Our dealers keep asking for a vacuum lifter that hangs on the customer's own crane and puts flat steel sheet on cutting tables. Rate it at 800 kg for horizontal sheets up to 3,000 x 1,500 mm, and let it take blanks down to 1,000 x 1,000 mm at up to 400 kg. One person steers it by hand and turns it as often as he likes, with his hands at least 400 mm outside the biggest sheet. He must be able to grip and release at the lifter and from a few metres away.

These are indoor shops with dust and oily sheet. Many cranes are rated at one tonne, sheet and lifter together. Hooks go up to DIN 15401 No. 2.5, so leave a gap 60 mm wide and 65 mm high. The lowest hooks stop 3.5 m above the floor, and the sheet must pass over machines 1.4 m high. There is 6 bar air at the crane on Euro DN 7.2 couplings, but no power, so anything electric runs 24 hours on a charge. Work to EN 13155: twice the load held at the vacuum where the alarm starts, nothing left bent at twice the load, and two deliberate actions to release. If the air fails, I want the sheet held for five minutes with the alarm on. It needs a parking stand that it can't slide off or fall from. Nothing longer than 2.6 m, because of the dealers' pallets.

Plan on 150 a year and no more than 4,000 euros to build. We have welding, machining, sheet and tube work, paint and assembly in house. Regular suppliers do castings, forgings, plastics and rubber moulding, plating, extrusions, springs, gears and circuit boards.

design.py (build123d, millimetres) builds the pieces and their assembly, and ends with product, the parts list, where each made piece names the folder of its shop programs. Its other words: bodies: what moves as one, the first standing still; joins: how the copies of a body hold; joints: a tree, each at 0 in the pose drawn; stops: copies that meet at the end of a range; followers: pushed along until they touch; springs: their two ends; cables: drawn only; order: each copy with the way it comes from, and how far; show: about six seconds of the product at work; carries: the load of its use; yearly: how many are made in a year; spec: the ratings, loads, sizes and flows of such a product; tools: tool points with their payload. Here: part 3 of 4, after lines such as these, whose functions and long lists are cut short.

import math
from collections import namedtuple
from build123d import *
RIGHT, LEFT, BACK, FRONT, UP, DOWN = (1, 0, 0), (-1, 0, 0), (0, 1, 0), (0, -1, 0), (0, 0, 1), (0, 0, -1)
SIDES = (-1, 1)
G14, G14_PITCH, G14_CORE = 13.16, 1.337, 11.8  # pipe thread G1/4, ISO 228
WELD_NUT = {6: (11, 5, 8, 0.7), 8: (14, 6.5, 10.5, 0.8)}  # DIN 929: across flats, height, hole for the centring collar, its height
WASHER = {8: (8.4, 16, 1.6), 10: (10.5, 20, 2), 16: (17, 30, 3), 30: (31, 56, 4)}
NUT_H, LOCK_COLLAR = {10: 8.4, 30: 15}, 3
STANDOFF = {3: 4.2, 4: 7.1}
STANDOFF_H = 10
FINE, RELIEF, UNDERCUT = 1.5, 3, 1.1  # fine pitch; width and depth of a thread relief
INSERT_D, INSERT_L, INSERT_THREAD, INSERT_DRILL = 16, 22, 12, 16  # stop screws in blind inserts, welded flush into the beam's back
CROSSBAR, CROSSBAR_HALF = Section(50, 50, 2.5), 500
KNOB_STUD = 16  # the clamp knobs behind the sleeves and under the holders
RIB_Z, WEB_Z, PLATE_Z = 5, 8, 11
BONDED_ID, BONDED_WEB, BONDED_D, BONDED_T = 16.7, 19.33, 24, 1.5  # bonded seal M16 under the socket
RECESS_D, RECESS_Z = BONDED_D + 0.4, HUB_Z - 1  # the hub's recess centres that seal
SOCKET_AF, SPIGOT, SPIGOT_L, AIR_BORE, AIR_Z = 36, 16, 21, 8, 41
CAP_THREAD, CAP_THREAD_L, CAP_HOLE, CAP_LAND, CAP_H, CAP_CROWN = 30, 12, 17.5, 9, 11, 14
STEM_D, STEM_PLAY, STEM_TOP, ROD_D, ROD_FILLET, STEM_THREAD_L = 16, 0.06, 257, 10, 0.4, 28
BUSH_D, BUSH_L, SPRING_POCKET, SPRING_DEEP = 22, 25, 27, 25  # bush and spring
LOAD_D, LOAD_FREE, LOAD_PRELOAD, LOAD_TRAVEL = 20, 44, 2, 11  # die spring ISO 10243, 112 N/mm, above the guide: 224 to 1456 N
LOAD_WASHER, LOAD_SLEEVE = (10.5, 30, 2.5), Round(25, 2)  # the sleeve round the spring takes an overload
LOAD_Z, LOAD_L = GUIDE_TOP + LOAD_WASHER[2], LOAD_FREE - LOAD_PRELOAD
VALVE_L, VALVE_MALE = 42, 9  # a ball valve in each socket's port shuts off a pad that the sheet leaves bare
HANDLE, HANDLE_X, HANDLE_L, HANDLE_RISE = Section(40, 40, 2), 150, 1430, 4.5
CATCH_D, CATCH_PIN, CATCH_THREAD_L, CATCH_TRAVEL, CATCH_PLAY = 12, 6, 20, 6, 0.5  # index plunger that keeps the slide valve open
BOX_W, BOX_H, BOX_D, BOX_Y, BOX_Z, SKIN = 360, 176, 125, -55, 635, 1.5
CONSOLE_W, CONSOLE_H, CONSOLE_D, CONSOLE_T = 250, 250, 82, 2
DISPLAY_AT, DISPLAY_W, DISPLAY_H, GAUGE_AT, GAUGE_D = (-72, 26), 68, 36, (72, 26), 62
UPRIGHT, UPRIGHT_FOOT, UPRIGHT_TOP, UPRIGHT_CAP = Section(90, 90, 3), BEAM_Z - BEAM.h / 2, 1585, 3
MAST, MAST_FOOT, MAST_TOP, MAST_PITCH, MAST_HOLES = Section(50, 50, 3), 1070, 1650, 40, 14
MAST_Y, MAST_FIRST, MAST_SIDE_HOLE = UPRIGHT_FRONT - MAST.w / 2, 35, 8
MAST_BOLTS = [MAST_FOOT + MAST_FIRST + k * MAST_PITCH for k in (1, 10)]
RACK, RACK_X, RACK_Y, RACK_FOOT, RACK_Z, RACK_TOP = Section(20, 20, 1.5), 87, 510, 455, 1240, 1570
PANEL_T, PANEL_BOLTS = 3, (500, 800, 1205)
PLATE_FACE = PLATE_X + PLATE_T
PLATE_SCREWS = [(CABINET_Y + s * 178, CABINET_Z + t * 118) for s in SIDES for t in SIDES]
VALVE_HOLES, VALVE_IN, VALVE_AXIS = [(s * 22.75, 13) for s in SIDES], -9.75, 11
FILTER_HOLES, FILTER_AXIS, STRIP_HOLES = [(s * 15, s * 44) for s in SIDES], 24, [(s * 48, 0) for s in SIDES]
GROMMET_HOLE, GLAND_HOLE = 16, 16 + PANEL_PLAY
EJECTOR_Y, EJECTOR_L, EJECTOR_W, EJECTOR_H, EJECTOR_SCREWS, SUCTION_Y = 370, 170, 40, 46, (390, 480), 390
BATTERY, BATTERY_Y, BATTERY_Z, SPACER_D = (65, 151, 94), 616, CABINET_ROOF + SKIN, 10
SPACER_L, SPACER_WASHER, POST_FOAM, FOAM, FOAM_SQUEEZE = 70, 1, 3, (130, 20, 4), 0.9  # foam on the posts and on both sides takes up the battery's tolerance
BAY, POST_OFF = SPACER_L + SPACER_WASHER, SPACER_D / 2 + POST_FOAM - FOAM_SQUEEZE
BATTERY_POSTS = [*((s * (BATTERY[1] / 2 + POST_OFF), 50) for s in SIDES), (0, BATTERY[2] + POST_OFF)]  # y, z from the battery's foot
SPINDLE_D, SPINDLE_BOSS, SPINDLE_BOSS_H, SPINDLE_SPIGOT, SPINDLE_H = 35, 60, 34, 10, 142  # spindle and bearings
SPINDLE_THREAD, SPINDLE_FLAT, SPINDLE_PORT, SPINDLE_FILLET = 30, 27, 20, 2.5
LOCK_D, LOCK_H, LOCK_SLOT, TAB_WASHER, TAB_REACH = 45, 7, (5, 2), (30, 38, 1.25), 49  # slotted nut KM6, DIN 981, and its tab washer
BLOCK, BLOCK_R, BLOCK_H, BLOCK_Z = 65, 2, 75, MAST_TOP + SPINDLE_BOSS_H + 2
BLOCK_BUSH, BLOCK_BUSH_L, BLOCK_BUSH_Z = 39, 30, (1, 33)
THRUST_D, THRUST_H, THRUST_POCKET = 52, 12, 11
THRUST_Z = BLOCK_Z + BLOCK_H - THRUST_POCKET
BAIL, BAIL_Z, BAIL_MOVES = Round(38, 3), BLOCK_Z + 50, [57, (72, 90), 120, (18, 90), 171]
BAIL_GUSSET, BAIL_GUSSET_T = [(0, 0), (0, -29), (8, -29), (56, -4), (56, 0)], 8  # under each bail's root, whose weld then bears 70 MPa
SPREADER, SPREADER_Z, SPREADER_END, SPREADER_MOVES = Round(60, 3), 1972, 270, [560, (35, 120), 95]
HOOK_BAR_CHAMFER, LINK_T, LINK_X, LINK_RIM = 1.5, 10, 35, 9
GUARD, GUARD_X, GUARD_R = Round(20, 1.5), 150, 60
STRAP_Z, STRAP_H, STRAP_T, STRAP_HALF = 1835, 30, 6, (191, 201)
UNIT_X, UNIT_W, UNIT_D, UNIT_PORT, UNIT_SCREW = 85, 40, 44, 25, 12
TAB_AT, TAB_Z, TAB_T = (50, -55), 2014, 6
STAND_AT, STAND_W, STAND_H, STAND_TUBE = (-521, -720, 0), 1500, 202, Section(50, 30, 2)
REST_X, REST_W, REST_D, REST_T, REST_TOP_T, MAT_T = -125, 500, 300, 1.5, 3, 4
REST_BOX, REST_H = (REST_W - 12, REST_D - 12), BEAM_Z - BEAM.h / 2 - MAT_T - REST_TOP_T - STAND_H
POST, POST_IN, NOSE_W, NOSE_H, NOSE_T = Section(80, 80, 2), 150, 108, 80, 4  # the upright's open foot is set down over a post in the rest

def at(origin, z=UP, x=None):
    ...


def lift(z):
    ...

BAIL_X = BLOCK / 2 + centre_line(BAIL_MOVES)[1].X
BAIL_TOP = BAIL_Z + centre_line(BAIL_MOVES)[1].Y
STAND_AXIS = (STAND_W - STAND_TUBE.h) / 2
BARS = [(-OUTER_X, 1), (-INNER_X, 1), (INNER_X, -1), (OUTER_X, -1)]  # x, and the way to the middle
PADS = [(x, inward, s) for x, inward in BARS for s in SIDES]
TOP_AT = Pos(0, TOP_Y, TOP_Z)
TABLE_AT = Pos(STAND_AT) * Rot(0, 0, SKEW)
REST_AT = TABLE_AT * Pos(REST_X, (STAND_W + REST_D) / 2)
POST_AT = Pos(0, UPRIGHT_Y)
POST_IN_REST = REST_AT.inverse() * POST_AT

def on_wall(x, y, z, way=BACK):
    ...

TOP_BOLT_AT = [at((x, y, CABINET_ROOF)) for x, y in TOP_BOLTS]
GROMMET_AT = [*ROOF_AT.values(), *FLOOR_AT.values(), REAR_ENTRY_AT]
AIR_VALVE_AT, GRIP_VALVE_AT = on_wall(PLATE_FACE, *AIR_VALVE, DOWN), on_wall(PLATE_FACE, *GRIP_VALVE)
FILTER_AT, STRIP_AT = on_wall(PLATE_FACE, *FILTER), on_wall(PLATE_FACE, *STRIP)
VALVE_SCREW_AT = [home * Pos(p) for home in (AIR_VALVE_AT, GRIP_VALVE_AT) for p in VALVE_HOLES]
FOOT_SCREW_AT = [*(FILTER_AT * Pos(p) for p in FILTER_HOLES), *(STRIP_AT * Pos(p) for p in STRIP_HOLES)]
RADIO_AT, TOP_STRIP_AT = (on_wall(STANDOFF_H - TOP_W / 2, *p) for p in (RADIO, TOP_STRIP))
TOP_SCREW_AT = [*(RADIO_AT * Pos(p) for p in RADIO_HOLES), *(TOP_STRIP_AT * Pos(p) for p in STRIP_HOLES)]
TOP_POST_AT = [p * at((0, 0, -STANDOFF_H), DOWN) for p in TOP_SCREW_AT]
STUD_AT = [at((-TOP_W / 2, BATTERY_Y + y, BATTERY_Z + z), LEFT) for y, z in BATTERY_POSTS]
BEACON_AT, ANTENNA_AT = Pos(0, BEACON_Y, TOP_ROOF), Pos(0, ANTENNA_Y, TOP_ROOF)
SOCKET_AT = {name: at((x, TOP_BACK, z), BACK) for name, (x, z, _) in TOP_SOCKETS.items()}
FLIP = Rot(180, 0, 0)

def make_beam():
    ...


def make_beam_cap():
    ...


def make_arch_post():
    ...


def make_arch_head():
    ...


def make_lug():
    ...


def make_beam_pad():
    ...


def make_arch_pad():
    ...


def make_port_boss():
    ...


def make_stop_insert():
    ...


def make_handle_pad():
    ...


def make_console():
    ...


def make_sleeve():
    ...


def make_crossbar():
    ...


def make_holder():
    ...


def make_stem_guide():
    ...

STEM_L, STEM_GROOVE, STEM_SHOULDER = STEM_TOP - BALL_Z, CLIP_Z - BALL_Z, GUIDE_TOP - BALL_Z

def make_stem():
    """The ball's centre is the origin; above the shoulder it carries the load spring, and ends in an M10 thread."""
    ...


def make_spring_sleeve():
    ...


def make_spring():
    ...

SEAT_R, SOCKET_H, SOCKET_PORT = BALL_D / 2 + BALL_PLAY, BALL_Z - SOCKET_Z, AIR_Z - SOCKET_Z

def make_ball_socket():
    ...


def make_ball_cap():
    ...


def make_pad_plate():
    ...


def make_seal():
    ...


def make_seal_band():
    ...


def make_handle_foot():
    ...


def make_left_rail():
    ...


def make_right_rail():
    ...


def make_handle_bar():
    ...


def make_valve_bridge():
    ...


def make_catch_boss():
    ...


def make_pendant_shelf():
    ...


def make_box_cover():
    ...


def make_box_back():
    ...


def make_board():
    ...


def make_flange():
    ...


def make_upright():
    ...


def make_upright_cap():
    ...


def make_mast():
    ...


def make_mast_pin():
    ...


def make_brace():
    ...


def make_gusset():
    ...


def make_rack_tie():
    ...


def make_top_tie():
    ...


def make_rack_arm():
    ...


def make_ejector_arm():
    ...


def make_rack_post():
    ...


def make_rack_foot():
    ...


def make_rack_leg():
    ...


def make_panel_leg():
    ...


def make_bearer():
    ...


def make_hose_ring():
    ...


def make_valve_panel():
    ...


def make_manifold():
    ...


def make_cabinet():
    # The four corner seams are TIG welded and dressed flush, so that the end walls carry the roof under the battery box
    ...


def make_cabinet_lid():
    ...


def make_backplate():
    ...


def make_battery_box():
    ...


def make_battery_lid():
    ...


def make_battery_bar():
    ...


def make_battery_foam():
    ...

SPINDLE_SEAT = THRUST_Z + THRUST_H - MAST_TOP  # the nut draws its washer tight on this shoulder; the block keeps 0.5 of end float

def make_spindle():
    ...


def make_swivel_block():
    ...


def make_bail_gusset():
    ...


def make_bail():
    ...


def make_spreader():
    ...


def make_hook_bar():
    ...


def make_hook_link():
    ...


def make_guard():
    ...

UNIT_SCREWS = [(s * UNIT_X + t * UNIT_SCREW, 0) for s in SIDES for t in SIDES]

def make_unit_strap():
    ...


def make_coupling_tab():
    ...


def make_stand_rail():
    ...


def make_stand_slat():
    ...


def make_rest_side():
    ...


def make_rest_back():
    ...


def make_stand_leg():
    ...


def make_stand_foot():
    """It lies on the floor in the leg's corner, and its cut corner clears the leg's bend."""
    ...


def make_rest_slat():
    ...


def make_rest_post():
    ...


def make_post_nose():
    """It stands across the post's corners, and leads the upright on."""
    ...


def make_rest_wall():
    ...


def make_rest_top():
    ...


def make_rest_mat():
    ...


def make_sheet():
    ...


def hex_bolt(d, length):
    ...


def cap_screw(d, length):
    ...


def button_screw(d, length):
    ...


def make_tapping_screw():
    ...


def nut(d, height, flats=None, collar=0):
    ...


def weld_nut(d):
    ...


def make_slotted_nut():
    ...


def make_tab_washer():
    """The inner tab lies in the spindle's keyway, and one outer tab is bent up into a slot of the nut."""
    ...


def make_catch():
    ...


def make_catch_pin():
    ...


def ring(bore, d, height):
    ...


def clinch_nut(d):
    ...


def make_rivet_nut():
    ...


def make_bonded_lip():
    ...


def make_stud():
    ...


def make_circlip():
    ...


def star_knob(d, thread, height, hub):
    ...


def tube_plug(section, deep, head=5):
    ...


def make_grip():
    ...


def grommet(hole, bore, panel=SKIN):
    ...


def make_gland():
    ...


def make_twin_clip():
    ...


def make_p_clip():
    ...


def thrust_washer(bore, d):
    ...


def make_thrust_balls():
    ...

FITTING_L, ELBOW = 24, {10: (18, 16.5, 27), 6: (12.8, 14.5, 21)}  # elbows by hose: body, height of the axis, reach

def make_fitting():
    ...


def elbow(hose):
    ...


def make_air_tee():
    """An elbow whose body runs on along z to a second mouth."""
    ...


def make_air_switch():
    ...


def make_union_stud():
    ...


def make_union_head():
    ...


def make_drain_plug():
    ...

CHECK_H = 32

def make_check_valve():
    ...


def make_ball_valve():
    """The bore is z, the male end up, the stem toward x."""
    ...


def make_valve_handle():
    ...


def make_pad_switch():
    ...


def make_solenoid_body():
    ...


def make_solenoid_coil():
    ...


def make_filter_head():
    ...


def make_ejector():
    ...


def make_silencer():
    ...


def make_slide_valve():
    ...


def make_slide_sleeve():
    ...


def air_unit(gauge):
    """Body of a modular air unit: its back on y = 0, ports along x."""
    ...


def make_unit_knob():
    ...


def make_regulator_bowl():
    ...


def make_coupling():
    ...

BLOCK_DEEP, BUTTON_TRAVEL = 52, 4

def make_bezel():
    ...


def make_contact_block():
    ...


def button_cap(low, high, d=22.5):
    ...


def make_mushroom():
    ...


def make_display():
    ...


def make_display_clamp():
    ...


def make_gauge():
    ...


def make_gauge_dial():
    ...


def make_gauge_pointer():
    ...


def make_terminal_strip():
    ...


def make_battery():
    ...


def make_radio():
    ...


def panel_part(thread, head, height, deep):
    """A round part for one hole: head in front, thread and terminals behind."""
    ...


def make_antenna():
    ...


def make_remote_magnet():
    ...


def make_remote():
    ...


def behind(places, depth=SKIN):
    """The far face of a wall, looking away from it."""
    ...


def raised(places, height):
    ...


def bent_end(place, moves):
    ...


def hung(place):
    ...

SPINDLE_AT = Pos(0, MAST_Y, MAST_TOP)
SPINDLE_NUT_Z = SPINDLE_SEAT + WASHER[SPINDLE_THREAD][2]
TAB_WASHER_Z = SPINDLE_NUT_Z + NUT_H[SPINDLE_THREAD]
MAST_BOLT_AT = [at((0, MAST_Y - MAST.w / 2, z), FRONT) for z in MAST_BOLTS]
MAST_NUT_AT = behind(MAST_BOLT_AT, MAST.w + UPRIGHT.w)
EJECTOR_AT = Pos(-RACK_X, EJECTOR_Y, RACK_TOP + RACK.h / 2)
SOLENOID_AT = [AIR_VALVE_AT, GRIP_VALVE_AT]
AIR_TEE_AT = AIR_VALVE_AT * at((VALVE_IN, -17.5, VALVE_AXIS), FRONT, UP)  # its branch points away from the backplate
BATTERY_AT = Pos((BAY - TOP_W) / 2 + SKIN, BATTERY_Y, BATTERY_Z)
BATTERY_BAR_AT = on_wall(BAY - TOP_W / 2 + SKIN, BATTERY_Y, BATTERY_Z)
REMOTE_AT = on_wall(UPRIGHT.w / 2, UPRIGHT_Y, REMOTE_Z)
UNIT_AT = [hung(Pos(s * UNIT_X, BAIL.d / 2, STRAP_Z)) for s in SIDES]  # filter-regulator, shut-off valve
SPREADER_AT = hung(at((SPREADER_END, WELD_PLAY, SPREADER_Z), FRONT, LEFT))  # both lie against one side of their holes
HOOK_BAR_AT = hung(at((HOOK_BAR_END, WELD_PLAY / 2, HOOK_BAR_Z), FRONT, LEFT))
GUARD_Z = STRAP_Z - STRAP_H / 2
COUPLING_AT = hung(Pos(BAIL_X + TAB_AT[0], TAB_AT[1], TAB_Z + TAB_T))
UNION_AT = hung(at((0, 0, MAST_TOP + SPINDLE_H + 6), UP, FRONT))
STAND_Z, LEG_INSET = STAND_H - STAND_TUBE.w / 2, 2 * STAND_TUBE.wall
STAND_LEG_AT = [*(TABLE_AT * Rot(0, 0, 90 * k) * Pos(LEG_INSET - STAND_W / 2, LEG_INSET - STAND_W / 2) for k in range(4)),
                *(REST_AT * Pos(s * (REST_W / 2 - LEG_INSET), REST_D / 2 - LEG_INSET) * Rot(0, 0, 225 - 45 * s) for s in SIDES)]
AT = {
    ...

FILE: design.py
    "Backplate screw": [on_wall(PLATE_FACE, y, z) for y, z in PLATE_SCREWS],
    "Air valve": [AIR_VALVE_AT], "Air valve coil": [AIR_VALVE_AT],
    "Grip valve": [GRIP_VALVE_AT], "Grip valve coil": [GRIP_VALVE_AT],
    "Solenoid screw": raised(VALVE_SCREW_AT, 2 * VALVE_AXIS),
    "Air tee": [AIR_TEE_AT],
    "Air switch": [AIR_TEE_AT * at((ELBOW[10][2], 0, ELBOW[10][1]), RIGHT)],
    "Solenoid fitting": [p * at((x, s * 17.5, VALVE_AXIS), (0, s, 0), RIGHT) for p in SOLENOID_AT for x, s in ((VALVE_IN, -1), (0, 1))][1:],
    "Filter": [FILTER_AT],
    "Filter glass": [FILTER_AT * at((0, -22, FILTER_AXIS), BACK)],
    "Terminal strip": [STRIP_AT, TOP_STRIP_AT],
    "Foot screw": raised(FOOT_SCREW_AT + TOP_SCREW_AT, 4),
    "Grommet": GROMMET_AT,
    "Ejector": [EJECTOR_AT],
    "Ejector screw": [at((-RACK_X, y, RACK_TOP + RACK.h / 2 - RACK.wall), DOWN) for y in EJECTOR_SCREWS],
    "Silencer": [EJECTOR_AT * at((0, 0, EJECTOR_H / 2), FRONT)],
    "Ejector fitting": [EJECTOR_AT * at((0, EJECTOR_L, EJECTOR_H / 2), BACK, RIGHT)],
    "Suction elbow": [EJECTOR_AT * Pos(0, SUCTION_Y - EJECTOR_Y, EJECTOR_H)],
    # battery and radio box
    "Battery box": [TOP_AT],
    "Battery lid": [TOP_AT],
    "Battery box screw": raised(TOP_BOLT_AT, SKIN),
    "Radio post": behind(TOP_POST_AT, 0),
    "Battery stud": behind(STUD_AT, 0),
    "Spacer washer": behind(STUD_AT),
    "Battery spacer": behind(STUD_AT, SKIN + SPACER_WASHER),
    "Post foam": behind(STUD_AT, SKIN + SPACER_WASHER + 5),
    "Battery": [BATTERY_AT],
    "Battery bar": [BATTERY_BAR_AT],
    "Battery foam": [BATTERY_BAR_AT * Pos(0, BATTERY_POSTS[0][1], -z) for z in (BAY, FOAM[2])],
    "Battery bar screw": behind(STUD_AT, SKIN + BAY + PANEL_T),
    "Radio": [RADIO_AT],
    "Beacon": [BEACON_AT], "Beacon nut": behind([BEACON_AT]),
    "Antenna": [ANTENNA_AT], "Antenna nut": behind([ANTENNA_AT]),
    "Main switch": [SOCKET_AT["switch"]], "Switch nut": behind([SOCKET_AT["switch"]]),
    "Fuse holder": [SOCKET_AT["fuse"]], "Fuse nut": behind([SOCKET_AT["fuse"]]),
    "Charge socket": [SOCKET_AT["charge"]], "Socket nut": behind([SOCKET_AT["charge"]]),
    "Remote": [REMOTE_AT], "Remote magnet": [REMOTE_AT],
    # mast, swivel and hanger
    "Mast": [at((0, MAST_Y, MAST_FOOT), LEFT, UP)],
    "Mast pin": [at((0, MAST_Y - MAST.w / 2, z), UP, BACK) for z in MAST_BOLTS],
    "Mast washer": MAST_BOLT_AT + MAST_NUT_AT,
    "Mast bolt": raised(MAST_BOLT_AT, WASHER[10][2]),
    "Mast nut": raised(MAST_NUT_AT, WASHER[10][2]),
    "Spindle": [SPINDLE_AT],
    "Spindle fitting": [SPINDLE_AT * at((0, SPINDLE_FLAT, SPINDLE_PORT), BACK, RIGHT)],
    "Swivel washer": raised([SPINDLE_AT], SPINDLE_BOSS_H),
    "Swivel block": [hung(lift(BLOCK_Z))],
    "Swivel bush": [hung(lift(BLOCK_Z + z)) for z in BLOCK_BUSH_Z],
    "Thrust seat": [hung(lift(THRUST_Z))],
    "Thrust balls": [hung(lift(THRUST_Z + THRUST_H / 2))],
    "Thrust ring": [hung(lift(THRUST_Z + THRUST_H) * FLIP)],
    "Spindle washer": raised([SPINDLE_AT], SPINDLE_SEAT),
    "Spindle nut": raised([SPINDLE_AT], SPINDLE_NUT_Z),
    "Tab washer": raised([SPINDLE_AT], TAB_WASHER_Z),
    "Spindle lock nut": raised([SPINDLE_AT], TAB_WASHER_Z + TAB_WASHER[2]),
    "Union stud": raised([SPINDLE_AT], SPINDLE_H),
    "Union head": [UNION_AT],
    "Bail": [hung(at((s * BLOCK / 2, 0, BAIL_Z), (0, -s, 0), (s, 0, 0))) for s in SIDES],
    "Bail gusset": [hung(at((s * BLOCK / 2, s * BAIL_GUSSET_T / 2, BAIL_Z - BAIL.d / 2), (0, -s, 0), (s, 0, 0))) for s in SIDES],
    "Bail plug": [hung(Pos(s * BAIL_X, 0, BAIL_TOP)) for s in SIDES],
    "Spreader": [SPREADER_AT],
    "Spreader plug": [SPREADER_AT * at((0, 0, 0), LEFT), bent_end(SPREADER_AT, SPREADER_MOVES)],
    "Hook bar": [HOOK_BAR_AT],
    "Hook link": [hung(at((s * LINK_X - LINK_T / 2, 0, SPREADER_Z), RIGHT, BACK)) for s in SIDES],
    "Guard": [hung(at((GUARD_X, (BAIL.d - GUARD.d) / 2, GUARD_Z), FRONT, UP))],
    "Unit strap": [hung(at((0, BAIL.d / 2 + STRAP_T, STRAP_Z), FRONT, RIGHT))],
    "Unit screw": [hung(at((x, BAIL.d / 2 + STRAP_T, STRAP_Z), BACK)) for x, _ in UNIT_SCREWS],
    "Regulator": UNIT_AT[:1],
    "Regulator knob": [UNIT_AT[0] * Pos(0, -UNIT_D / 2, 45)],
    "Regulator bowl": [UNIT_AT[0] * Pos(0, -UNIT_D / 2, -10)],
    "Shut-off valve": UNIT_AT[1:],
    "Shut-off knob": [UNIT_AT[1] * Pos(0, -UNIT_D / 2, 45)],
    "Unit fitting": [p * at((-s * UNIT_W / 2, -UNIT_D / 2, UNIT_PORT), (-s, 0, 0), BACK) for p, s in zip(UNIT_AT, SIDES)],
    "Unit elbow": [p * at((s * UNIT_W / 2, -UNIT_D / 2, UNIT_PORT), (s, 0, 0), FRONT) for p, s in zip(UNIT_AT, SIDES)],
    "Coupling tab": [hung(Pos(BAIL_X, 0, TAB_Z) * Rot(0, 0, math.degrees(math.atan2(TAB_AT[1], TAB_AT[0]))))],
    "Coupling": [COUPLING_AT],
    "Coupling nut": behind([COUPLING_AT], TAB_T),
    # parking stand
    "Stand leg": STAND_LEG_AT,
    "Stand foot": STAND_LEG_AT,
    "Stand rail": [TABLE_AT * Rot(0, 0, 90 * k) * at((0, STAND_AXIS, STAND_Z), BACK, RIGHT) for k in range(4)],
    "Stand slat": [TABLE_AT * at((0, s * STAND_W / 6, STAND_Z), BACK, RIGHT) for s in SIDES],
    "Rest side": [REST_AT * at((s * (REST_W - STAND_TUBE.h) / 2, -REST_D / 2, STAND_Z), (s, 0, 0), BACK) for s in SIDES],
    "Rest back": [REST_AT * at((0, (REST_D - STAND_TUBE.h) / 2, STAND_Z), BACK, RIGHT)],
    "Rest slat": [REST_AT * at((0, POST_IN_REST.position.Y, STAND_Z), BACK, RIGHT)],
    "Rest post": [POST_AT * at((0, 0, STAND_H), LEFT, UP)],
    "Post nose": [POST_AT * Rot(0, 0, -45) * at((0, NOSE_T / 2, UPRIGHT_FOOT + POST_IN), FRONT, RIGHT)],
    "Rest wall": [REST_AT * Rot(0, 0, turn) * Pos(-REST_BOX[0] / 2, -REST_BOX[1] / 2, STAND_H) for turn in (0, 180)],
    "Rest top": [REST_AT * lift(STAND_H + REST_H)],
    "Rest mat": [REST_AT * lift(STAND_H + REST_H + REST_TOP_T)],
    "Sheet": [TABLE_AT * lift(STAND_H)],
}


def placed(name, piece):
    return [place * piece for place in AT[name]]


if __name__ == "__main__":
    assembly = Compound(children=[
        *placed("Beam", make_beam()),  # Beam
        *placed("Beam cap", make_beam_cap()),  # Beam cap
        *placed("Arch post", make_arch_post()),  # Arch post
        *placed("Arch head", make_arch_head()),  # Arch head
        *placed("Lug", make_lug()),  # Lug
        *placed("Beam pad", make_beam_pad()),  # Beam pad
        *placed("Arch pad", make_arch_pad()),  # Arch pad
        *placed("Port boss", make_port_boss()),  # Port boss
        *placed("Handle pad", make_handle_pad()),  # Handle pad
        *placed("Console", make_console()),  # Console
        *placed("Stop insert", make_stop_insert()),  # Stop insert
        *placed("Beam stop", cap_screw(8, 10)),  # Beam stop
        *placed("Check valve", make_check_valve()),  # Check valve
        *placed("Inlet fitting", make_fitting()),  # Inlet fitting
        *placed("Outlet elbow", elbow(10)),  # Outlet elbow
        *placed("Display elbow", elbow(6)),  # Display elbow
        *placed("Drain ring", ring(14, 18, 1.5)),  # Drain ring
        *placed("Drain plug", make_drain_plug()),  # Drain plug
        *placed("Sleeve", make_sleeve()),  # Sleeve
        *placed("Crossbar", make_crossbar()),  # Crossbar
        *placed("Sleeve nut", weld_nut(8)),  # Sleeve nut
        *placed("Sleeve knob", star_knob(40, 8, 25, 14)),  # Sleeve knob
        *placed("Crossbar plug", tube_plug(CROSSBAR, 17)),  # Crossbar plug
        *placed("Stop nut", make_rivet_nut()),  # Stop nut
        *placed("Holder stop", cap_screw(6, 16)),  # Holder stop
        *placed("Clip nut", make_rivet_nut()),  # Clip nut
        *placed("Twin clip", make_twin_clip()),  # Twin clip
        *placed("Twin clip screw", button_screw(6, 30)),  # Twin clip screw
        *placed("Holder", make_holder()),  # Holder
        *placed("Holder nut", weld_nut(6)),  # Holder nut
        *placed("Holder knob", star_knob(32, 6, 20, 12)),  # Holder knob
        *placed("Stem guide", make_stem_guide()),  # Stem guide
        *placed("Stem bush", ring(STEM_D, BUSH_D, BUSH_L)),  # Stem bush
        *placed("Stem", make_stem()),  # Stem
        *placed("Circlip", make_circlip()),  # Circlip
        *placed("Spring seat", ring(*WASHER[16])),  # Spring seat
        *placed("Spring", make_spring()),  # Spring
        *placed("Stem washer", ring(*LOAD_WASHER)),  # Stem washer
        *placed("Load spring", ring(ROD_D + 0.4, LOAD_D - 0.4, LOAD_L)),  # Load spring
        *placed("Spring sleeve", make_spring_sleeve()),  # Spring sleeve
        *placed("Spring washer", ring(*LOAD_WASHER)),  # Spring washer
        *placed("Stem nut", nut(ROD_D, NUT_H[ROD_D])),  # Stem nut
        *placed("Stem lock nut", nut(ROD_D, NUT_H[ROD_D], collar=LOCK_COLLAR)),  # Stem lock nut
        *placed("Ball cap", make_ball_cap()),  # Ball cap
        *placed("Ball socket", make_ball_socket()),  # Ball socket
        *placed("Socket seal", ring(BONDED_WEB, BONDED_D, BONDED_T)),  # Socket seal
        *placed("Socket seal lip", make_bonded_lip()),  # Socket seal lip
        *placed("Pad plate", make_pad_plate()),  # Pad plate
        *placed("Seal", make_seal()),  # Seal
        *placed("Seal band", make_seal_band()),  # Seal band
        *placed("Ball valve", make_ball_valve()),  # Ball valve
        *placed("Valve handle", make_valve_handle()),  # Valve handle
        *placed("Pad fitting", make_fitting()),  # Pad fitting
        *placed("Handle foot", make_handle_foot()),  # Handle foot
        *placed("Left rail", make_left_rail()),  # Left rail
        *placed("Right rail", make_right_rail()),  # Right rail
        *placed("Handle bar", make_handle_bar()),  # Handle bar
        *placed("Valve bridge", make_valve_bridge()),  # Valve bridge
        *placed("Pendant shelf", make_pendant_shelf()),  # Pendant shelf
        *placed("Rail plug", tube_plug(HANDLE, 13)),  # Rail plug
        *placed("Grip", make_grip()),  # Grip
        *placed("Foot washer", ring(*WASHER[8])),  # Foot washer
        *placed("Foot bolt", hex_bolt(8, 20)),  # Foot bolt
        *placed("Hose clip", make_p_clip()),  # Hose clip
        *placed("Hose clip screw", make_tapping_screw()),  # Hose clip screw
        *placed("Slide valve", make_slide_valve()),  # Slide valve
        *placed("Slide valve sleeve", make_slide_sleeve()),  # Slide valve sleeve
        *placed("Slide valve nut", nut(20, 6, 24)),  # Slide valve nut
        *placed("Catch boss", make_catch_boss()),  # Catch boss
        *placed("Catch", make_catch()),  # Catch
        *placed("Catch pin", make_catch_pin()),  # Catch pin
        *placed("Box back", make_box_back()),  # Box back
        *placed("Box cover", make_box_cover()),  # Box cover
        *placed("Console nut", clinch_nut(6)),  # Console nut
        *placed("Box screw", cap_screw(6, 10)),  # Box screw
        *placed("Blind grommet", grommet(12, 0, CONSOLE_T)),  # Blind grommet
        *placed("Lid nut", clinch_nut(4)),  # Lid nut
        *placed("Lid screw", button_screw(4, 8)),  # Lid screw
        *placed("Gland", make_gland()),  # Gland
        *placed("Gland nut", nut(16, 5, 22)),  # Gland nut
        *placed("Board post", ring(3, STANDOFF[3], STANDOFF_H)),  # Board post
        *placed("Board", make_board()),  # Board
        *placed("Board screw", button_screw(3, 6)),  # Board screw
        *placed("Release bezel", make_bezel()),  # Release bezel

        *placed("Release button", button_cap(1 + BUTTON_TRAVEL, 12)),  # Release button
        *placed("Release contact", make_contact_block()),  # Release contact
        *placed("Grip bezel", make_bezel()),  # Grip bezel
        *placed("Grip button", button_cap(1 + BUTTON_TRAVEL, 12)),  # Grip button
        *placed("Grip contact", make_contact_block()),  # Grip contact
        *placed("Alarm bezel", make_bezel()),  # Alarm bezel
        *placed("Alarm lens", button_cap(1, 14, 22.8)),  # Alarm lens
        *placed("Alarm lamp", make_contact_block()),  # Alarm lamp
        *placed("Stop bezel", make_bezel()),  # Stop bezel
        *placed("Stop button", make_mushroom()),  # Stop button
        *placed("Stop contact", make_contact_block()),  # Stop contact
        *placed("Display", make_display()),  # Display
        *placed("Display clamp", make_display_clamp()),  # Display clamp
        *placed("Gauge", make_gauge()),  # Gauge
        *placed("Gauge dial", make_gauge_dial()),  # Gauge dial
        *placed("Gauge pointer", make_gauge_pointer()),  # Gauge pointer
        *placed("Gauge clamp", ring(GAUGE_D, GAUGE_D + 10, 8)),  # Gauge clamp
        *placed("Gauge grommet", grommet(10, 6.2)),  # Gauge grommet
        *placed("Flange", make_flange()),  # Flange
        *placed("Upright", make_upright()),  # Upright
        *placed("Upright cap", make_upright_cap()),  # Upright cap
        *placed("Flange washer", ring(*WASHER[16])),  # Flange washer
        *placed("Flange bolt", hex_bolt(16, 30)),  # Flange bolt
        *placed("Brace", make_brace()),  # Brace
        *placed("Brace plug", tube_plug(CROSSBAR, 17)),  # Brace plug
        *placed("Gusset", make_gusset()),  # Gusset
        *placed("Rack tie", make_rack_tie()),  # Rack tie
        *placed("Top tie", make_top_tie()),  # Top tie
        *placed("Rack arm", make_rack_arm()),  # Rack arm
        *placed("Ejector arm", make_ejector_arm()),  # Ejector arm
        *placed("Rack post", make_rack_post()),  # Rack post
        *placed("Rack foot", make_rack_foot()),  # Rack foot
        *placed("Rack leg", make_rack_leg()),  # Rack leg
        *placed("Panel leg", make_panel_leg()),  # Panel leg
        *placed("Bearer", make_bearer()),  # Bearer
        *placed("Hose ring", make_hose_ring()),  # Hose ring
        *placed("Rack plug", tube_plug(RACK, 11, 3)),  # Rack plug
        *placed("Valve panel", make_valve_panel()),  # Valve panel
        *placed("Panel bolt", cap_screw(5, 8)),  # Panel bolt
        *placed("Panel nut", clinch_nut(5)),  # Panel nut
        *placed("Manifold", make_manifold()),  # Manifold
        *placed("Manifold screw", button_screw(5, 12)),  # Manifold screw
        *placed("Manifold elbow", elbow(10)),  # Manifold elbow
        *placed("Pad switch", make_pad_switch()),  # Pad switch
        *placed("Gauge elbow", elbow(6)),  # Gauge elbow
        *placed("Valve fitting", make_fitting()),  # Valve fitting
        *placed("Cabinet", make_cabinet()),  # Cabinet
        *placed("Cabinet lid", make_cabinet_lid()),  # Cabinet lid
        *placed("Floor nut", clinch_nut(6)),  # Floor nut
        *placed("Cabinet bolt", cap_screw(6, 10)),  # Cabinet bolt
        *placed("Roof nut", clinch_nut(5)),  # Roof nut
        *placed("Plate post", ring(4, STANDOFF[4], STANDOFF_H)),  # Plate post
        *placed("Backplate", make_backplate()),  # Backplate
        *placed("Backplate nut", clinch_nut(4)),  # Backplate nut
        *placed("Backplate screw", button_screw(4, 8)),  # Backplate screw
        *placed("Air valve", make_solenoid_body()),  # Air valve
        *placed("Air valve coil", make_solenoid_coil()),  # Air valve coil
        *placed("Air tee", make_air_tee()),  # Air tee
        *placed("Air switch", make_air_switch()),  # Air switch
        *placed("Grip valve", make_solenoid_body()),  # Grip valve
        *placed("Grip valve coil", make_solenoid_coil()),  # Grip valve coil
        *placed("Solenoid screw", cap_screw(4, 30)),  # Solenoid screw
        *placed("Solenoid fitting", make_fitting()),  # Solenoid fitting
        *placed("Filter", make_filter_head()),  # Filter
        *placed("Filter glass", ring(32, 40, 44)),  # Filter glass
        *placed("Terminal strip", make_terminal_strip()),  # Terminal strip
        *placed("Foot screw", button_screw(4, 12)),  # Foot screw
        *placed("Grommet", grommet(GROMMET_HOLE, 10.2)),  # Grommet
        *placed("Ejector", make_ejector()),  # Ejector
        *placed("Ejector screw", cap_screw(5, 12)),  # Ejector screw
        *placed("Silencer", make_silencer()),  # Silencer
        *placed("Ejector fitting", make_fitting()),  # Ejector fitting
        *placed("Suction elbow", elbow(10)),  # Suction elbow
        *placed("Battery box", make_battery_box()),  # Battery box
        *placed("Battery lid", make_battery_lid()),  # Battery lid
        *placed("Battery box screw", button_screw(5, 8)),  # Battery box screw
        *placed("Radio post", ring(4, STANDOFF[4], STANDOFF_H)),  # Radio post
        *placed("Battery stud", make_stud()),  # Battery stud
        *placed("Spacer washer", ring(5.3, 10, SPACER_WASHER)),  # Spacer washer
        *placed("Post foam", ring(SPACER_D - 0.4, SPACER_D + 2 * POST_FOAM, SPACER_L - 10)),  # Post foam
        *placed("Battery spacer", ring(5, SPACER_D, SPACER_L)),  # Battery spacer
        *placed("Battery", make_battery()),  # Battery
        *placed("Battery bar", make_battery_bar()),  # Battery bar
        *placed("Battery foam", make_battery_foam()),  # Battery foam
        *placed("Battery bar screw", button_screw(5, 12)),  # Battery bar screw
        *placed("Radio", make_radio()),  # Radio
        *placed("Beacon", panel_part(22, 40, 45, 40)),  # Beacon
        *placed("Beacon nut", nut(22, 6, 27)),  # Beacon nut
        *placed("Antenna", make_antenna()),  # Antenna
        *placed("Antenna nut", nut(12, 3, 15)),  # Antenna nut
        *placed("Main switch", panel_part(16, 18, 4, 25)),  # Main switch
        *placed("Switch nut", nut(16, 3, 19)),  # Switch nut
        *placed("Fuse holder", panel_part(12, 16, 10, 30)),  # Fuse holder
        *placed("Fuse nut", nut(12, 3, 15)),  # Fuse nut
        *placed("Charge socket", panel_part(8, 10, 2, 14)),  # Charge socket
        *placed("Socket nut", nut(8, 2, 10)),  # Socket nut
        *placed("Remote", make_remote()),  # Remote
        *placed("Remote magnet", make_remote_magnet()),  # Remote magnet
        *placed("Mast", make_mast()),  # Mast
        *placed("Mast pin", make_mast_pin()),  # Mast pin
        *placed("Mast washer", ring(*WASHER[10])),  # Mast washer
        *placed("Mast bolt", hex_bolt(10, 160)),  # Mast bolt
        *placed("Mast nut", nut(10, NUT_H[10], collar=LOCK_COLLAR)),  # Mast nut
        *placed("Spindle", make_spindle()),  # Spindle
        *placed("Spindle fitting", make_fitting()),  # Spindle fitting
        *placed("Swivel washer", ring(40, 64, 1.5)),  # Swivel washer
        *placed("Swivel block", make_swivel_block()),  # Swivel block
        *placed("Swivel bush", ring(SPINDLE_D, BLOCK_BUSH, BLOCK_BUSH_L)),  # Swivel bush
        *placed("Thrust seat", thrust_washer(SPINDLE_D + 2, THRUST_D)),  # Thrust seat
        *placed("Thrust balls", make_thrust_balls()),  # Thrust balls
        *placed("Thrust ring", thrust_washer(SPINDLE_D, THRUST_D - 0.2)),  # Thrust ring
        *placed("Spindle washer", ring(*WASHER[SPINDLE_THREAD])),  # Spindle washer
        *placed("Spindle nut", nut(SPINDLE_THREAD, NUT_H[SPINDLE_THREAD])),  # Spindle nut
        *placed("Tab washer", make_tab_washer()),  # Tab washer
        *placed("Spindle lock nut", make_slotted_nut()),  # Spindle lock nut
        *placed("Union stud", make_union_stud()),  # Union stud
        *placed("Union head", make_union_head()),  # Union head
        *placed("Bail", make_bail()),  # Bail
        *placed("Bail gusset", make_bail_gusset()),  # Bail gusset
        *placed("Bail plug", tube_plug(BAIL, 13)),  # Bail plug
        *placed("Spreader", make_spreader()),  # Spreader
        *placed("Spreader plug", tube_plug(SPREADER, 17)),  # Spreader plug
        *placed("Hook bar", make_hook_bar()),  # Hook bar
        *placed("Hook link", make_hook_link()),  # Hook link
        *placed("Guard", make_guard()),  # Guard
        *placed("Unit strap", make_unit_strap()),  # Unit strap
        *placed("Unit screw", cap_screw(5, 16)),  # Unit screw
        *placed("Regulator", air_unit(gauge=True)),  # Regulator
        *placed("Regulator knob", make_unit_knob()),  # Regulator knob
        *placed("Regulator bowl", make_regulator_bowl()),  # Regulator bowl
        *placed("Shut-off valve", air_unit(gauge=False)),  # Shut-off valve
        *placed("Shut-off knob", make_unit_knob()),  # Shut-off knob
        *placed("Unit fitting", make_fitting()),  # Unit fitting
        *placed("Unit elbow", elbow(10)),  # Unit elbow
        *placed("Coupling tab", make_coupling_tab()),  # Coupling tab
        *placed("Coupling", make_coupling()),  # Coupling
        *placed("Coupling nut", nut(16, 4, 19)),  # Coupling nut
        *placed("Stand leg", make_stand_leg()),  # Stand leg
        *placed("Stand foot", make_stand_foot()),  # Stand foot
        *placed("Stand rail", make_stand_rail()),  # Stand rail
        *placed("Stand slat", make_stand_slat()),  # Stand slat
        *placed("Rest side", make_rest_side()),  # Rest side
        *placed("Rest back", make_rest_back()),  # Rest back
        *placed("Rest slat", make_rest_slat()),  # Rest slat
        *placed("Rest post", make_rest_post()),  # Rest post
        *placed("Post nose", make_post_nose()),  # Post nose
        *placed("Rest wall", make_rest_wall()),  # Rest wall
        *placed("Rest top", make_rest_top()),  # Rest top
        *placed("Rest mat", make_rest_mat()),  # Rest mat
        *placed("Sheet", make_sheet()),  # Sheet
    ])


# ---------------------------------------------------------------- the product
CREAM, GREY, BLACK, BLUE = "#dcdcd2 paint", "#8d949b paint", "#17181a paint", "#3f79bd paint"
S235, S355, DC01, ALU, BRASS = "mild steel S235", "structural steel S355", "steel DC01", "aluminium 6061-T6", "brass C360"


def thread(male, d, pitch, start, end):
    """Along z if start and end are heights."""
    return {"male": male, "d": d, "pitch": pitch, "from": (0, 0, start) if isinstance(start, (int, float)) else start,
            "to": (0, 0, end) if isinstance(end, (int, float)) else end}


def port(mouth, inward, depth=10, d=G14, pitch=G14_PITCH):
    return thread(False, d, pitch, mouth, tuple(Vector(mouth) + Vector(inward) * depth))


def spigot(length):
    return thread(True, G14, G14_PITCH, 0, -length)


def made(material, finish, *names, **more):
    return {name: {"folder": name.lower().replace(" ", "_"), "material": material, "finish": finish, **more} for name in names}


def standard(size, *names, **more):
    return {name: {"bought": size, **more} for name in names}


def bought(title, material, finish, grams, *names, **more):
    return standard(title, *names, material=material, finish=finish, grams=grams, **more)


def unit(title, *parts):
    """Parts of one bought unit: name, material, finish, grams, threads."""
    return {name: {"bought": title, "material": material, "finish": finish, "grams": grams, **({"threads": threads} if threads else {})}
            for name, material, finish, grams, *threads in parts}


def panel_unit(title, name, colour, cap="button", back="contact"):
    return unit(title, (f"{name} bezel", "zinc", "chrome", 14, thread(True, 22, FINE, 0, -18)), (f"{name} {cap}", "PC", f"{colour} plastic", 4),
                (f"{name} {back}", "PA6", "black plastic", 19, thread(False, 22, FINE, -SKIN, -19)))


def panel_piece(title, name, nut_name, finish, grams, d, pitch, nut_height):
    return {**bought(title, "PA6", finish, grams, name, threads=[thread(True, d, pitch, 0, -10)]),
            **bought(f"panel nut M{d} x {pitch}", "brass", "nickel", round(d * nut_height / 20, 1), nut_name,
                     threads=[thread(False, d, pitch, 0, nut_height)])}


SOLENOID_PORTS = [port((0, 17.5, VALVE_AXIS), FRONT), port((VALVE_IN, -17.5, VALVE_AXIS), BACK)]
UNIT_PORTS = [*(port((s * UNIT_W / 2, -UNIT_D / 2, UNIT_PORT), (-s, 0, 0)) for s in SIDES),
              *(port((s * UNIT_SCREW, 0, 0), FRONT, 12, 5, 0.8) for s in SIDES),
              port((0, -UNIT_D / 2, 45), DOWN, 8, 16, 1)]
PIECES = {
    **made(S355, CREAM, "Beam", "Arch post", "Arch head", "Lug", "Sleeve", "Crossbar", "Holder", "Upright", "Flange", "Handle foot"),
    **made(S235, CREAM, "Beam cap", "Beam pad", "Arch pad", "Port boss", "Handle pad", "Stem guide", "Left rail", "Right rail",
           "Handle bar", "Valve bridge", "Pendant shelf", "Upright cap", "Brace", "Gusset", "Rack tie", "Top tie", "Rack arm", "Ejector arm",
           "Rack post",
           "Rack foot", "Rack leg", "Panel leg", "Bearer", "Hose ring", "Spring sleeve", "Catch boss"),
    **made(S235, CREAM, "Stop insert", threads=[thread(False, 8, 1.25, 0, -INSERT_THREAD)]),
    **made(DC01, CREAM, "Console", "Box back", "Box cover"),
    **made(S355, GREY, "Mast", "Spindle"),
    **made(S355, "zinc steel", "Mast pin"),
    **made(S355, BLACK, "Swivel block", "Bail", "Bail gusset", "Hook link", "Coupling tab"),
    **made(S355, BLUE, "Spreader"),
    **made(S355, CREAM, "Hook bar"),
    **made(S235, BLACK, "Guard", "Unit strap", "Stand leg", "Stand foot", "Stand rail", "Stand slat", "Rest side", "Rest back", "Rest slat", "Rest post",
           "Post nose", "Rest wall", "Rest top"),
    **made("aluminium 5052-H32", BLACK, "Valve panel", "Cabinet", "Cabinet lid"),
    **made("aluminium 5052-H32", "#5b6470 paint", "Battery box", "Battery lid"),
    **made("aluminium 5052-H32", "aluminium", "Backplate", "Battery bar"),
    **made(ALU, "black anodised aluminium", "Manifold"),
    **made("steel C45", "zinc steel", "Stem", threads=[thread(True, ROD_D, 1.5, STEM_L - STEM_THREAD_L, STEM_L)]),
    **made("spring steel", "zinc steel", "Spring"),
    **made(BRASS, "brass", "Ball socket", threads=[thread(True, SPIGOT, FINE, -RELIEF, -SPIGOT_L),
                                                   thread(True, CAP_THREAD, FINE, SOCKET_H - CAP_THREAD_L + 2.5, SOCKET_H)]),
    **made(BRASS, "brass", "Ball cap", threads=[thread(False, CAP_THREAD, FINE, -CAP_THREAD_L, -RELIEF)]),
    **made("aluminium A356", "#2a2825 paint", "Pad plate", threads=[thread(False, SPIGOT, FINE, PLATE_Z, RECESS_Z)]),
    **made("rubber NBR", "black rubber", "Seal", "Rest mat"),
    **made("stainless steel 304", "stainless steel", "Seal band"),
    **made("foam", "black foam", "Battery foam"),
    **made("FR4", "green plastic", "Board"),
    **bought("hot-rolled steel sheet 1500 x 1500 x 3", "steel", "#222326 paint", 53000, "Sheet", prop=True),
    **standard("ISO4762 M8x10", "Beam stop"),
    **standard("ISO4762 M6x16", "Holder stop"),
    **standard("ISO4762 M6x10", "Box screw", "Cabinet bolt"),
    **standard("ISO4762 M5x16", "Unit screw"),
    **standard("ISO4762 M5x12", "Ejector screw"),
    **standard("ISO4762 M5x8", "Panel bolt"),
    **standard("ISO4762 M4x30", "Solenoid screw"),
    **standard("ISO7380 M6x30", "Twin clip screw"),
    **standard("ISO7380 M5x12", "Manifold screw", "Battery bar screw"),
    **standard("ISO7380 M5x8", "Battery box screw"),
    **standard("ISO7380 M4x8", "Lid screw", "Backplate screw"),
    **standard("ISO7380 M4x12", "Foot screw"),
    **standard("ISO7380 M3x6", "Board screw"),
    **standard("TAPPING 4.8x13", "Hose clip screw"),
    **standard("ISO4017 M8x20", "Foot bolt"),
    **standard("ISO4017 M10x160", "Mast bolt"),
    **standard("ISO4017 M16x30", "Flange bolt"),
    **standard("ISO7089 M5", "Spacer washer"),
    **standard("ISO7089 M8", "Foot washer"),
    **standard("ISO7089 M10", "Mast washer"),
    **standard("ISO7089 M16", "Spring seat", "Flange washer"),
    **standard("ISO4032 M10", "Stem nut"),
    **standard("ISO7040 M10", "Mast nut", "Stem lock nut"),
    **standard("CLINCH M4", "Lid nut", "Backplate nut"),
    **standard("CLINCH M5", "Roof nut", "Panel nut"),
    **standard("CLINCH M6", "Console nut", "Floor nut"),
    **standard("STANDOFF M3x10", "Board post"),
    **standard("STANDOFF M4x10", "Plate post", "Radio post"),
    **standard("STUD M5x12", "Battery stud"),
    **bought("large washer ISO7093 M10, 10.5 x 30 x 2.5", "zinc steel", "zinc steel", 12.2, "Stem washer", "Spring washer"),
    **bought("die spring ISO 10243, heavy load, hole 20, rod 10, free length 44, 112 N/mm", "spring steel", "bright steel", 46, "Load spring"),
    **bought("plain washer ISO 7089 for M30, 31 x 56 x 4", "zinc steel", "zinc steel", 54, "Spindle washer"),
    **bought("thin hexagon nut ISO 8675 M30 x 1.5, class 05", "zinc steel", "zinc steel", 125, "Spindle nut",
             threads=[thread(False, SPINDLE_THREAD, FINE, 0, NUT_H[SPINDLE_THREAD])]),
    **bought("tab washer MB6, DIN 5406", "steel", "bright steel", 8, "Tab washer"),
    **bought("slotted lock nut KM6, DIN 981, M30 x 1.5", "steel", "bright steel", 43, "Spindle lock nut",
             threads=[thread(False, SPINDLE_THREAD, FINE, 0, LOCK_H)]),
    **unit("index plunger M12x1.5, pin 6, travel 6, no rest position",
           ("Catch", "zinc steel", "zinc steel", 16, thread(True, CATCH_D, FINE, -1, -CATCH_THREAD_L)),
           ("Catch pin", "steel pin, blackened, with a pa6 knob", "black plastic", 16)),
    **bought("hexagon weld nut DIN 929 M8", "steel", CREAM, 6, "Sleeve nut", threads=[thread(False, 8, 1.25, 0, WELD_NUT[8][1])]),
    **bought("hexagon weld nut DIN 929 M6", "steel", CREAM, 3, "Holder nut", threads=[thread(False, 6, 1, 0, WELD_NUT[6][1])]),
    **bought("star knob 40, M8x16 stud, DIN 6336", "PA6 with a steel stud", "black plastic", 30, "Sleeve knob",
             threads=[thread(True, 8, 1.25, 0, -KNOB_STUD)]),
    **bought("star knob 32, M6x16 stud, DIN 6336", "PA6 with a steel stud", "black plastic", 16, "Holder knob",
             threads=[thread(True, 6, 1, 0, -KNOB_STUD)]),
    **bought("round standoff M5 x 70, dia. 10, female both ends", "aluminium", "aluminium", 11, "Battery spacer",
             threads=[thread(False, 5, 0.8, 0, SPACER_L)]),
    **bought("blind rivet nut M6, reduced head, sheet 0.5-3, steel", "zinc steel", "zinc steel", 3.4, "Stop nut", "Clip nut",
             threads=[thread(False, 6, 1, -7.4, -13.9)]),
    **unit("bonded seal M16, 16.7 x 24 x 1.5, nitrile, 400 bar", ("Socket seal", "zinc steel", "zinc steel", 1.86),
           ("Socket seal lip", "rubber", "black rubber", 0.14)),
    **bought("flat sealing ring DIN 7603 14 x 18 x 1.5, copper, for M14", "copper", "copper", 1.3, "Drain ring"),
    **bought("shaft circlip DIN 471 16 x 1, groove 15.2 x 1.1", "spring steel", "blackened steel", 0.8, "Circlip", flexible=True),
    **bought("sintered bronze bush 16 x 22 x 25", "sintered bronze", "bronze", 30, "Stem bush"),
    **bought("wrapped composite bush 35 x 39 x 30", "steel, lined with bronze and PTFE", "bronze", 52.3, "Swivel bush"),
    **bought("bronze thrust washer 40 x 64 x 1.5", "bronze", "bronze", 25, "Swivel washer"),
    **unit("thrust ball bearing 51107, 35 x 52 x 12", ("Thrust seat", "bearing steel 100Cr6", "ground steel", 31.1),
           ("Thrust balls", "bearing steel 100Cr6", "bright steel", 21), ("Thrust ring", "bearing steel 100Cr6", "ground steel", 31.9)),
    **bought("tube end plug for tube 50 x 50 x 2.5", "LDPE", "#dcdcd2 plastic", 14, "Crossbar plug", "Brace plug"),
    **bought("tube end plug for tube 40 x 40 x 2", "LDPE", "#dcdcd2 plastic", 8, "Rail plug"),
    **bought("tube end plug for tube 20 x 20 x 1.5", "LDPE", "#dcdcd2 plastic", 2, "Rack plug"),
    **bought("tube end plug for tube dia. 38 x 3", "LDPE", "black plastic", 6, "Bail plug"),
    **bought("tube end plug for tube dia. 60 x 3", "LDPE", "#3f79bd plastic", 14, "Spreader plug"),
    **bought("sponge rubber tube 10 x 3, 60 long", "foam", "black foam", 1.5, "Post foam"),
    **bought("push-on handle grip 25 x 150", "rubber", "black rubber", 70, "Grip"),
    **bought("twin hose clamp for 10 mm tube, M6", "PP", "black plastic", 6, "Twin clip"),
    **bought("P-clip for 10 mm tube, nylon", "PA6", "white plastic", 1.2, "Hose clip"),
    **bought("rubber grommet for a 16 mm hole, 10 mm bore, 1.5 mm panel", "rubber", "black rubber", 1.5, "Grommet", flexible=True),
    **bought("rubber grommet for a 10 mm hole, 6 mm bore, 1.5 mm panel", "rubber", "black rubber", 0.8, "Gauge grommet", flexible=True),
    **bought("blind rubber grommet for a 12 mm hole, 2 mm panel", "rubber", "black rubber", 1.2, "Blind grommet", flexible=True),
    **bought("nylon dome gland M16 x 1.5 for 5 to 8 mm cable, IP68", "PA6", "black plastic", 7, "Gland", threads=[thread(True, 16, FINE, 0, -9)]),
    **bought("gland lock nut M16 x 1.5, nylon", "PA6", "black plastic", 1.5, "Gland nut", threads=[thread(False, 16, FINE, 0, 5)]),
    # air and vacuum; every port is G1/4, ISO 228, but the ejector's exhaust, which is G1/2
    **bought("push-in pneumatic fitting G1/4, 10 mm tube, straight, 10 bar", "brass", "nickel", 29, "Inlet fitting", "Valve fitting",
             "Solenoid fitting",
             "Ejector fitting", "Spindle fitting", "Unit fitting", threads=[spigot(7)]),
    **bought("push-in pneumatic fitting G1/4, 10 mm tube, straight, 10 bar", "brass", "blackened steel", 29, "Pad fitting", threads=[spigot(7)]),
    **bought("push-in elbow G1/4, 10 mm tube, swivelling, 10 bar", "PBT and brass", "black plastic", 24, "Outlet elbow", "Manifold elbow",
             "Suction elbow", "Unit elbow",
             threads=[spigot(7)]),
    **bought("push-in run tee G1/4, 10 mm tube, swivelling, 10 bar", "PBT and brass", "black plastic", 34, "Air tee", threads=[spigot(7)]),
    **bought("push-in elbow G1/4, 6 mm tube, swivelling, 10 bar", "PBT and brass", "black plastic", 18, "Gauge elbow", "Display elbow",
             threads=[spigot(7)]),
    **bought("screw plug DIN908 G1/4, steel, hexagon socket 6", "steel", "zinc steel", 15, "Drain plug", threads=[spigot(12)]),
    **bought("vacuum check valve G1/4, male to female", "brass", "nickel", 55, "Check valve", threads=[spigot(8), port((0, 0, CHECK_H), DOWN)]),
    **unit("brass ball valve for vacuum, G1/4 male to female, wing handle",
           ("Ball valve", "brass", "nickel", 62, thread(True, G14, G14_PITCH, VALVE_L / 2 - VALVE_MALE, VALVE_L / 2),
            port((0, 0, -VALVE_L / 2), UP, 9)),
           ("Valve handle", "brass and PA6", "black plastic", 7)),
    **unit("hand slide valve 3/2 for vacuum, 10 mm push-in ends, bulkhead M20",
           ("Slide valve", "aluminium", "aluminium", 75, thread(True, 20, FINE, 0, -14)), ("Slide valve sleeve", "aluminium", "#2f93d0 paint", 85)),
    **bought("bulkhead nut M20 x 1.5", "brass", "nickel", 9, "Slide valve nut", threads=[thread(False, 20, FINE, 0, 6)]),
    **unit("pneumatic solenoid valve 3/2, G1/4, 12 V DC 1 W, open at rest", ("Air valve", "aluminium", "aluminium", 84, *SOLENOID_PORTS),
           ("Air valve coil", "copper in PA6", "black plastic", 98)),
    **unit("latching vacuum solenoid valve 3/2, G1/4, 12 V DC 6 W, one coil with a grip and a release winding",
           ("Grip valve", "aluminium", "aluminium", 84, *SOLENOID_PORTS),
           ("Grip valve coil", "copper in PA6", "black plastic", 110)),
    **unit("inline vacuum filter 10 um, 10 mm push-in ends, on a foot", ("Filter", "PBT", "black plastic", 50), ("Filter glass", "PC", "clear", 25)),
    **bought("multi-stage vacuum ejector, 6 bar, 340 l/min, -90 kPa", "aluminium", "#2f93d0 paint", 620, "Ejector",
             threads=[port((0, EJECTOR_L, EJECTOR_H / 2), FRONT), port((0, SUCTION_Y - EJECTOR_Y, EJECTOR_H), DOWN),
                      port((0, 0, EJECTOR_H / 2), BACK, 12, 20.96, 1.814),
                      *(port((0, y - EJECTOR_Y, 0), UP, 12, 5, 0.8) for y in EJECTOR_SCREWS)]),
    **bought("through-flow silencer G1/2", "PP and felt", "#d8d6c4 plastic", 90, "Silencer", threads=[thread(True, 20.96, 1.814, 0, -10)]),
    **unit("rotary union G1/4, 10 mm push-in elbow, ball bearing, 10 bar", ("Union stud", "brass", "nickel", 28, spigot(7)),
           ("Union head", "PBT", "black plastic", 16)),
    **unit("filter-regulator G1/4 with gauge, 0.5 to 8.5 bar",
           ("Regulator", "aluminium", "aluminium", 190, *UNIT_PORTS, port((0, -UNIT_D / 2, -10), UP, 4, 28, 1)),
           ("Regulator knob", "acetal", "black plastic", 20, thread(True, 16, 1, 0, -8)),
           ("Regulator bowl", "PC", "clear", 16, thread(True, 28, 1, 0, 4))),
    **unit("lockable shut-off and venting valve G1/4, 10 bar", ("Shut-off valve", "aluminium", "aluminium", 170, *UNIT_PORTS),
           ("Shut-off knob", "acetal", "black plastic", 20, thread(True, 16, 1, 0, -8))),
    **bought("bulkhead coupling plug DN 7.2, 10 mm push-in, M16", "brass", "nickel", 50, "Coupling", threads=[thread(True, 16, 1, 0, -14)]),
    **bought("bulkhead nut M16 x 1", "brass", "nickel", 4, "Coupling nut", threads=[thread(False, 16, 1, 0, 4)]),
    **unit("vacuum gauge 63 mm, 0 to -1 bar, back entry with 6 mm elbow, ring nut",
           ("Gauge", "stainless steel", "#3a3d4a paint", 110, thread(True, GAUGE_D, FINE, 0, -14)),
           ("Gauge dial", "aluminium", "white paint", 5), ("Gauge pointer", "aluminium", "black paint", 0.2),
           ("Gauge clamp", "steel", "zinc steel", 50, thread(False, GAUGE_D, FINE, 0, 8))),
    # electrics
    **bought("vacuum switch G1/4, -60 kPa, 1 NO, 12 V 0.5 A", "brass and PA6", "black plastic", 60, "Pad switch", threads=[spigot(8)]),
    **bought("pressure switch, closed above 4 bar, 12 V 0.5 A, on a 10 mm plug-in stem", "brass and PA6", "black plastic", 50, "Air switch"),
    **unit("digital vacuum switch with display, 12 V 0.5 W, two changeover outputs, panel clamp", ("Display", "ABS", "black plastic", 80),
           ("Display clamp", "ABS", "black plastic", 9)),
    **panel_unit("22 mm panel push button with nut and contact block, 1 NO, 12 V 3 A", "Release", "#b9b23c"),
    **panel_unit("22 mm lit panel push button with nut and contact block, 1 NO, LED 12 V", "Grip", "#1d8f6a"),
    **panel_unit("22 mm panel lamp with nut, red LED 12 V 20 mA", "Alarm", "#8c2f34", "lens", "lamp"),
    **panel_unit("22 mm latching mushroom stop button with nut and contact block, 1 NC, 12 V 3 A", "Stop", "#a8281e"),
    **bought("terminal strip, 10 poles, 2.5 mm2", "PA6", "white plastic", 35, "Terminal strip"),
    **bought("sealed lead-acid battery 12 V 7 Ah", "lead in ABS", "black plastic", 2100, "Battery"),
    **bought("radio receiver 433 MHz, 12 V 0.3 W, two relay channels, the second on two keys together", "ABS", "grey plastic", 90, "Radio"),
    **unit("radio remote control 433 MHz, six keys, with a holding magnet", ("Remote", "ABS", "#d9b310 plastic", 160),
           ("Remote magnet", "neodymium magnet", "nickel", 26)),
    **panel_piece("flashing LED beacon with sounder, 22 mm, 12 V 1 W, works from 7 V, red", "Beacon", "Beacon nut", "#8c2f44 plastic", 45, 22, 1.5, 6),
    **panel_piece("whip antenna 433 MHz, hinged, bulkhead M12", "Antenna", "Antenna nut", "#3a3230 plastic", 25, 12, 1, 3),
    **panel_piece("latching push switch 16 mm, 12 V 5 A", "Main switch", "Switch nut", "black plastic", 10, 16, 1, 3),
    **panel_piece("panel fuse holder 5 x 20 with a 3.15 A fuse", "Fuse holder", "Fuse nut", "black plastic", 6, 12, 1, 3),
    **panel_piece("DC panel socket 5.5 x 2.1, 12 V 3 A, for the charger", "Charge socket", "Socket nut", "black plastic", 4, 8, 0.75, 2),
}


def copy(name, k=0):
    return f"{name}-{k + 1}"


def every(*names):
    return [copy(name, k) for name in names for k in range(len(AT[name]))]


def share(k, groups, *names):
    """The copies that belong to the kth of several like groups."""
    return [c for name in names for n in [len(AT[name]) // groups] for c in every(name)[k * n:(k + 1) * n]]


def pairs(how, name, other, which=None):
    """Joins each copy of name to its own or its group's copy of other, or to those listed."""
    count, others = len(AT[name]), len(AT[other])
    return [[copy(name, k), copy(other, which[k] if which else k * others // count), how] for k in range(count)]


def rounded(vector):
    return [round(v, 4) + 0 for v in vector]


def spot(place, *point):
    return rounded((place * Pos(*point or (0, 0, 0))).position)


def way(place, axis=UP):
    return rounded((place * Pos(axis)).position - place.position)


PAD_PARTS = ("Ball cap", "Ball socket", "Socket seal", "Socket seal lip", "Pad plate", "Seal", "Seal band", "Ball valve", "Pad fitting")
STEM_PARTS = ("Stem", "Circlip", "Spring seat", "Spring", "Spring washer", "Stem nut", "Stem lock nut")
COLLAR_PARTS = ("Stem washer", "Load spring", "Spring sleeve")
HOLDER_PARTS = ("Holder", "Holder nut", "Holder knob", "Stem guide", "Stem bush")
BAR_PARTS = ("Sleeve", "Crossbar", "Sleeve nut", "Sleeve knob", "Crossbar plug", "Stop nut", "Holder stop", "Clip nut", "Twin clip",
             "Twin clip screw")
KEYS = {"release 1": ("Release", 0, 0), "release 2": ("Release", 1, 1), "grip": ("Grip", 0, 2), "stop": ("Stop", 0, 4)}  # piece, copy, place
BODIES = {
    "stand": every("Stand leg", "Stand foot", "Stand rail", "Stand slat", "Rest side", "Rest back", "Rest slat", "Rest post", "Post nose", "Rest wall", "Rest top",
                   "Rest mat"),
    "sheet": every("Sheet"),
    "hanger": every("Swivel block", "Swivel bush", "Thrust seat", "Thrust balls", "Union head", "Bail", "Bail plug", "Spreader", "Spreader plug",
                    "Bail gusset", "Hook bar", "Hook link",
                    "Guard", "Unit strap", "Unit screw", "Regulator", "Regulator knob", "Regulator bowl", "Shut-off valve", "Shut-off knob",
                    "Unit fitting", "Unit elbow",
                    "Coupling tab", "Coupling", "Coupling nut"),
    **{f"crossbar {k + 1}": share(k, len(BARS), *BAR_PARTS) for k in range(len(BARS))},
    **{f"{body} {k + 1}": share(k, len(PADS), *parts) for k in range(len(PADS))
       for body, parts in (("holder", HOLDER_PARTS), ("stem", STEM_PARTS), ("collar", COLLAR_PARTS), ("pad", PAD_PARTS),
                           ("valve", ("Valve handle",)))},
    "slide valve": every("Slide valve sleeve"),
    "catch": every("Catch pin"),
    **{key: [copy(f"{name} button", k)] for key, (name, k, _) in KEYS.items()},
}
BODIES["frame"] = [c for c in every(*AT) if not any(c in body for body in BODIES.values())]

# Screws in tapped holes and the ball caps are set with medium thread locker, and G1/4 threads without a ring with sealant; neither is listed
JOINS = [
    *(j for name in ("Beam cap", "Arch post", "Beam pad", "Port boss", "Handle pad", "Stop insert", "Console") for j in pairs("weld", name, "Beam")),
    *(j for name in ("Arch post", "Lug", "Arch pad") for j in pairs("weld", name, "Arch head")),
    *pairs("weld", "Crossbar", "Sleeve"), *pairs("weld", "Sleeve nut", "Sleeve"), *pairs("weld", "Holder nut", "Holder"),
    *pairs("weld", "Stem guide", "Holder"),
    *pairs("crimp", "Stop nut", "Crossbar"), *pairs("crimp", "Clip nut", "Crossbar"),
    *pairs("press", "Crossbar plug", "Crossbar"), *pairs("press", "Stem bush", "Stem guide"), *pairs("snap", "Circlip", "Stem"),
    *pairs("snap", "Seal", "Pad plate"), *pairs("press", "Seal band", "Seal"),
    *([copy(rail), other, "weld"] for k, rail in enumerate(("Left rail", "Right rail"))
      for other in (copy("Handle foot", k), "Handle bar-1", "Valve bridge-1")),
    *pairs("weld", "Catch boss", "Valve bridge"),
    *pairs("weld", "Pendant shelf", "Left rail"), ["Rail plug-1", "Left rail-1", "press"], ["Rail plug-2", "Right rail-1", "press"],
    ["Grip-1", "Handle bar-1", "press"], ["Grip-2", "Handle bar-1", "press"],
    *pairs("press", "Console nut", "Console"), *pairs("snap", "Blind grommet", "Console"), *pairs("press", "Board post", "Box back"),
    *pairs("snap", "Gauge grommet", "Box cover"),
    *([c, copy(name), "press"] for k, name in enumerate(("Box back", "Cabinet lid", "Battery lid")) for c in share(k, 3, "Lid nut")),
    *(j for name in ("Flange", "Upright cap", "Rack tie", "Top tie") for j in pairs("weld", name, "Upright")),
    *pairs("weld", "Brace", "Flange", (1, 1)), *pairs("weld", "Rack foot", "Flange", (0, 0)), *pairs("weld", "Gusset", "Brace"),
    *pairs("weld", "Gusset", "Rack arm"),
    *pairs("weld", "Rack arm", "Rack tie"), *pairs("weld", "Ejector arm", "Top tie"), *pairs("weld", "Rack post", "Rack arm"),
    *pairs("weld", "Rack post", "Ejector arm"),
    *pairs("weld", "Bearer", "Rack arm", (0, 0)), *pairs("weld", "Bearer", "Rack arm", (1, 1)),
    *([copy(leg), other, "weld"] for k, leg in enumerate(("Rack leg", "Panel leg"))
      for other in (copy("Rack foot", k), copy("Rack arm", k), "Hose ring-1")),
    *pairs("press", "Brace plug", "Brace"),
    *([plug, tube, "press"] for plug, tube in zip(every("Rack plug"), every("Rack leg", "Panel leg", "Ejector arm", "Rack foot", "Rack tie", "Rack tie", "Top tie", "Top tie"))),
    *(j for name in ("Floor nut", "Roof nut", "Plate post") for j in pairs("press", name, "Cabinet")), *pairs("snap", "Grommet", "Cabinet"),
    *pairs("snap", "Air switch", "Air tee"),
    *pairs("press", "Backplate nut", "Backplate"), *pairs("press", "Panel nut", "Valve panel"),
    *pairs("press", "Radio post", "Battery box"), *pairs("press", "Battery stud", "Battery box"), ["Battery foam-1", "Battery box-1", "glue"],
    ["Battery foam-2", "Battery bar-1", "glue"],
    *pairs("press", "Post foam", "Battery spacer"),
    *pairs("glue", "Remote magnet", "Remote"), *pairs("magnet", "Remote magnet", "Upright"),
    *pairs("clamp", "Display clamp", "Display"), *pairs("press", "Gauge pointer", "Gauge dial"), *pairs("press", "Gauge dial", "Gauge"),
    *pairs("press", "Alarm lens", "Alarm bezel"),
    *pairs("rests", "Thrust seat", "Swivel block"), *pairs("rests", "Thrust balls", "Thrust seat"),
    *pairs("weld", "Spindle", "Mast"), *pairs("press", "Swivel bush", "Swivel block"), *pairs("weld", "Bail", "Swivel block"),
    *pairs("weld", "Bail gusset", "Bail"), *pairs("weld", "Bail gusset", "Swivel block"),
    *(j for name in ("Bail", "Hook link") for bar in ("Spreader", "Hook bar") for j in pairs("weld", name, bar)),
    *pairs("weld", "Bail", "Unit strap"), *pairs("weld", "Guard", "Unit strap"), *pairs("weld", "Coupling tab", "Bail", (1,)),
    *pairs("press", "Bail plug", "Bail"), *pairs("press", "Spreader plug", "Spreader"),
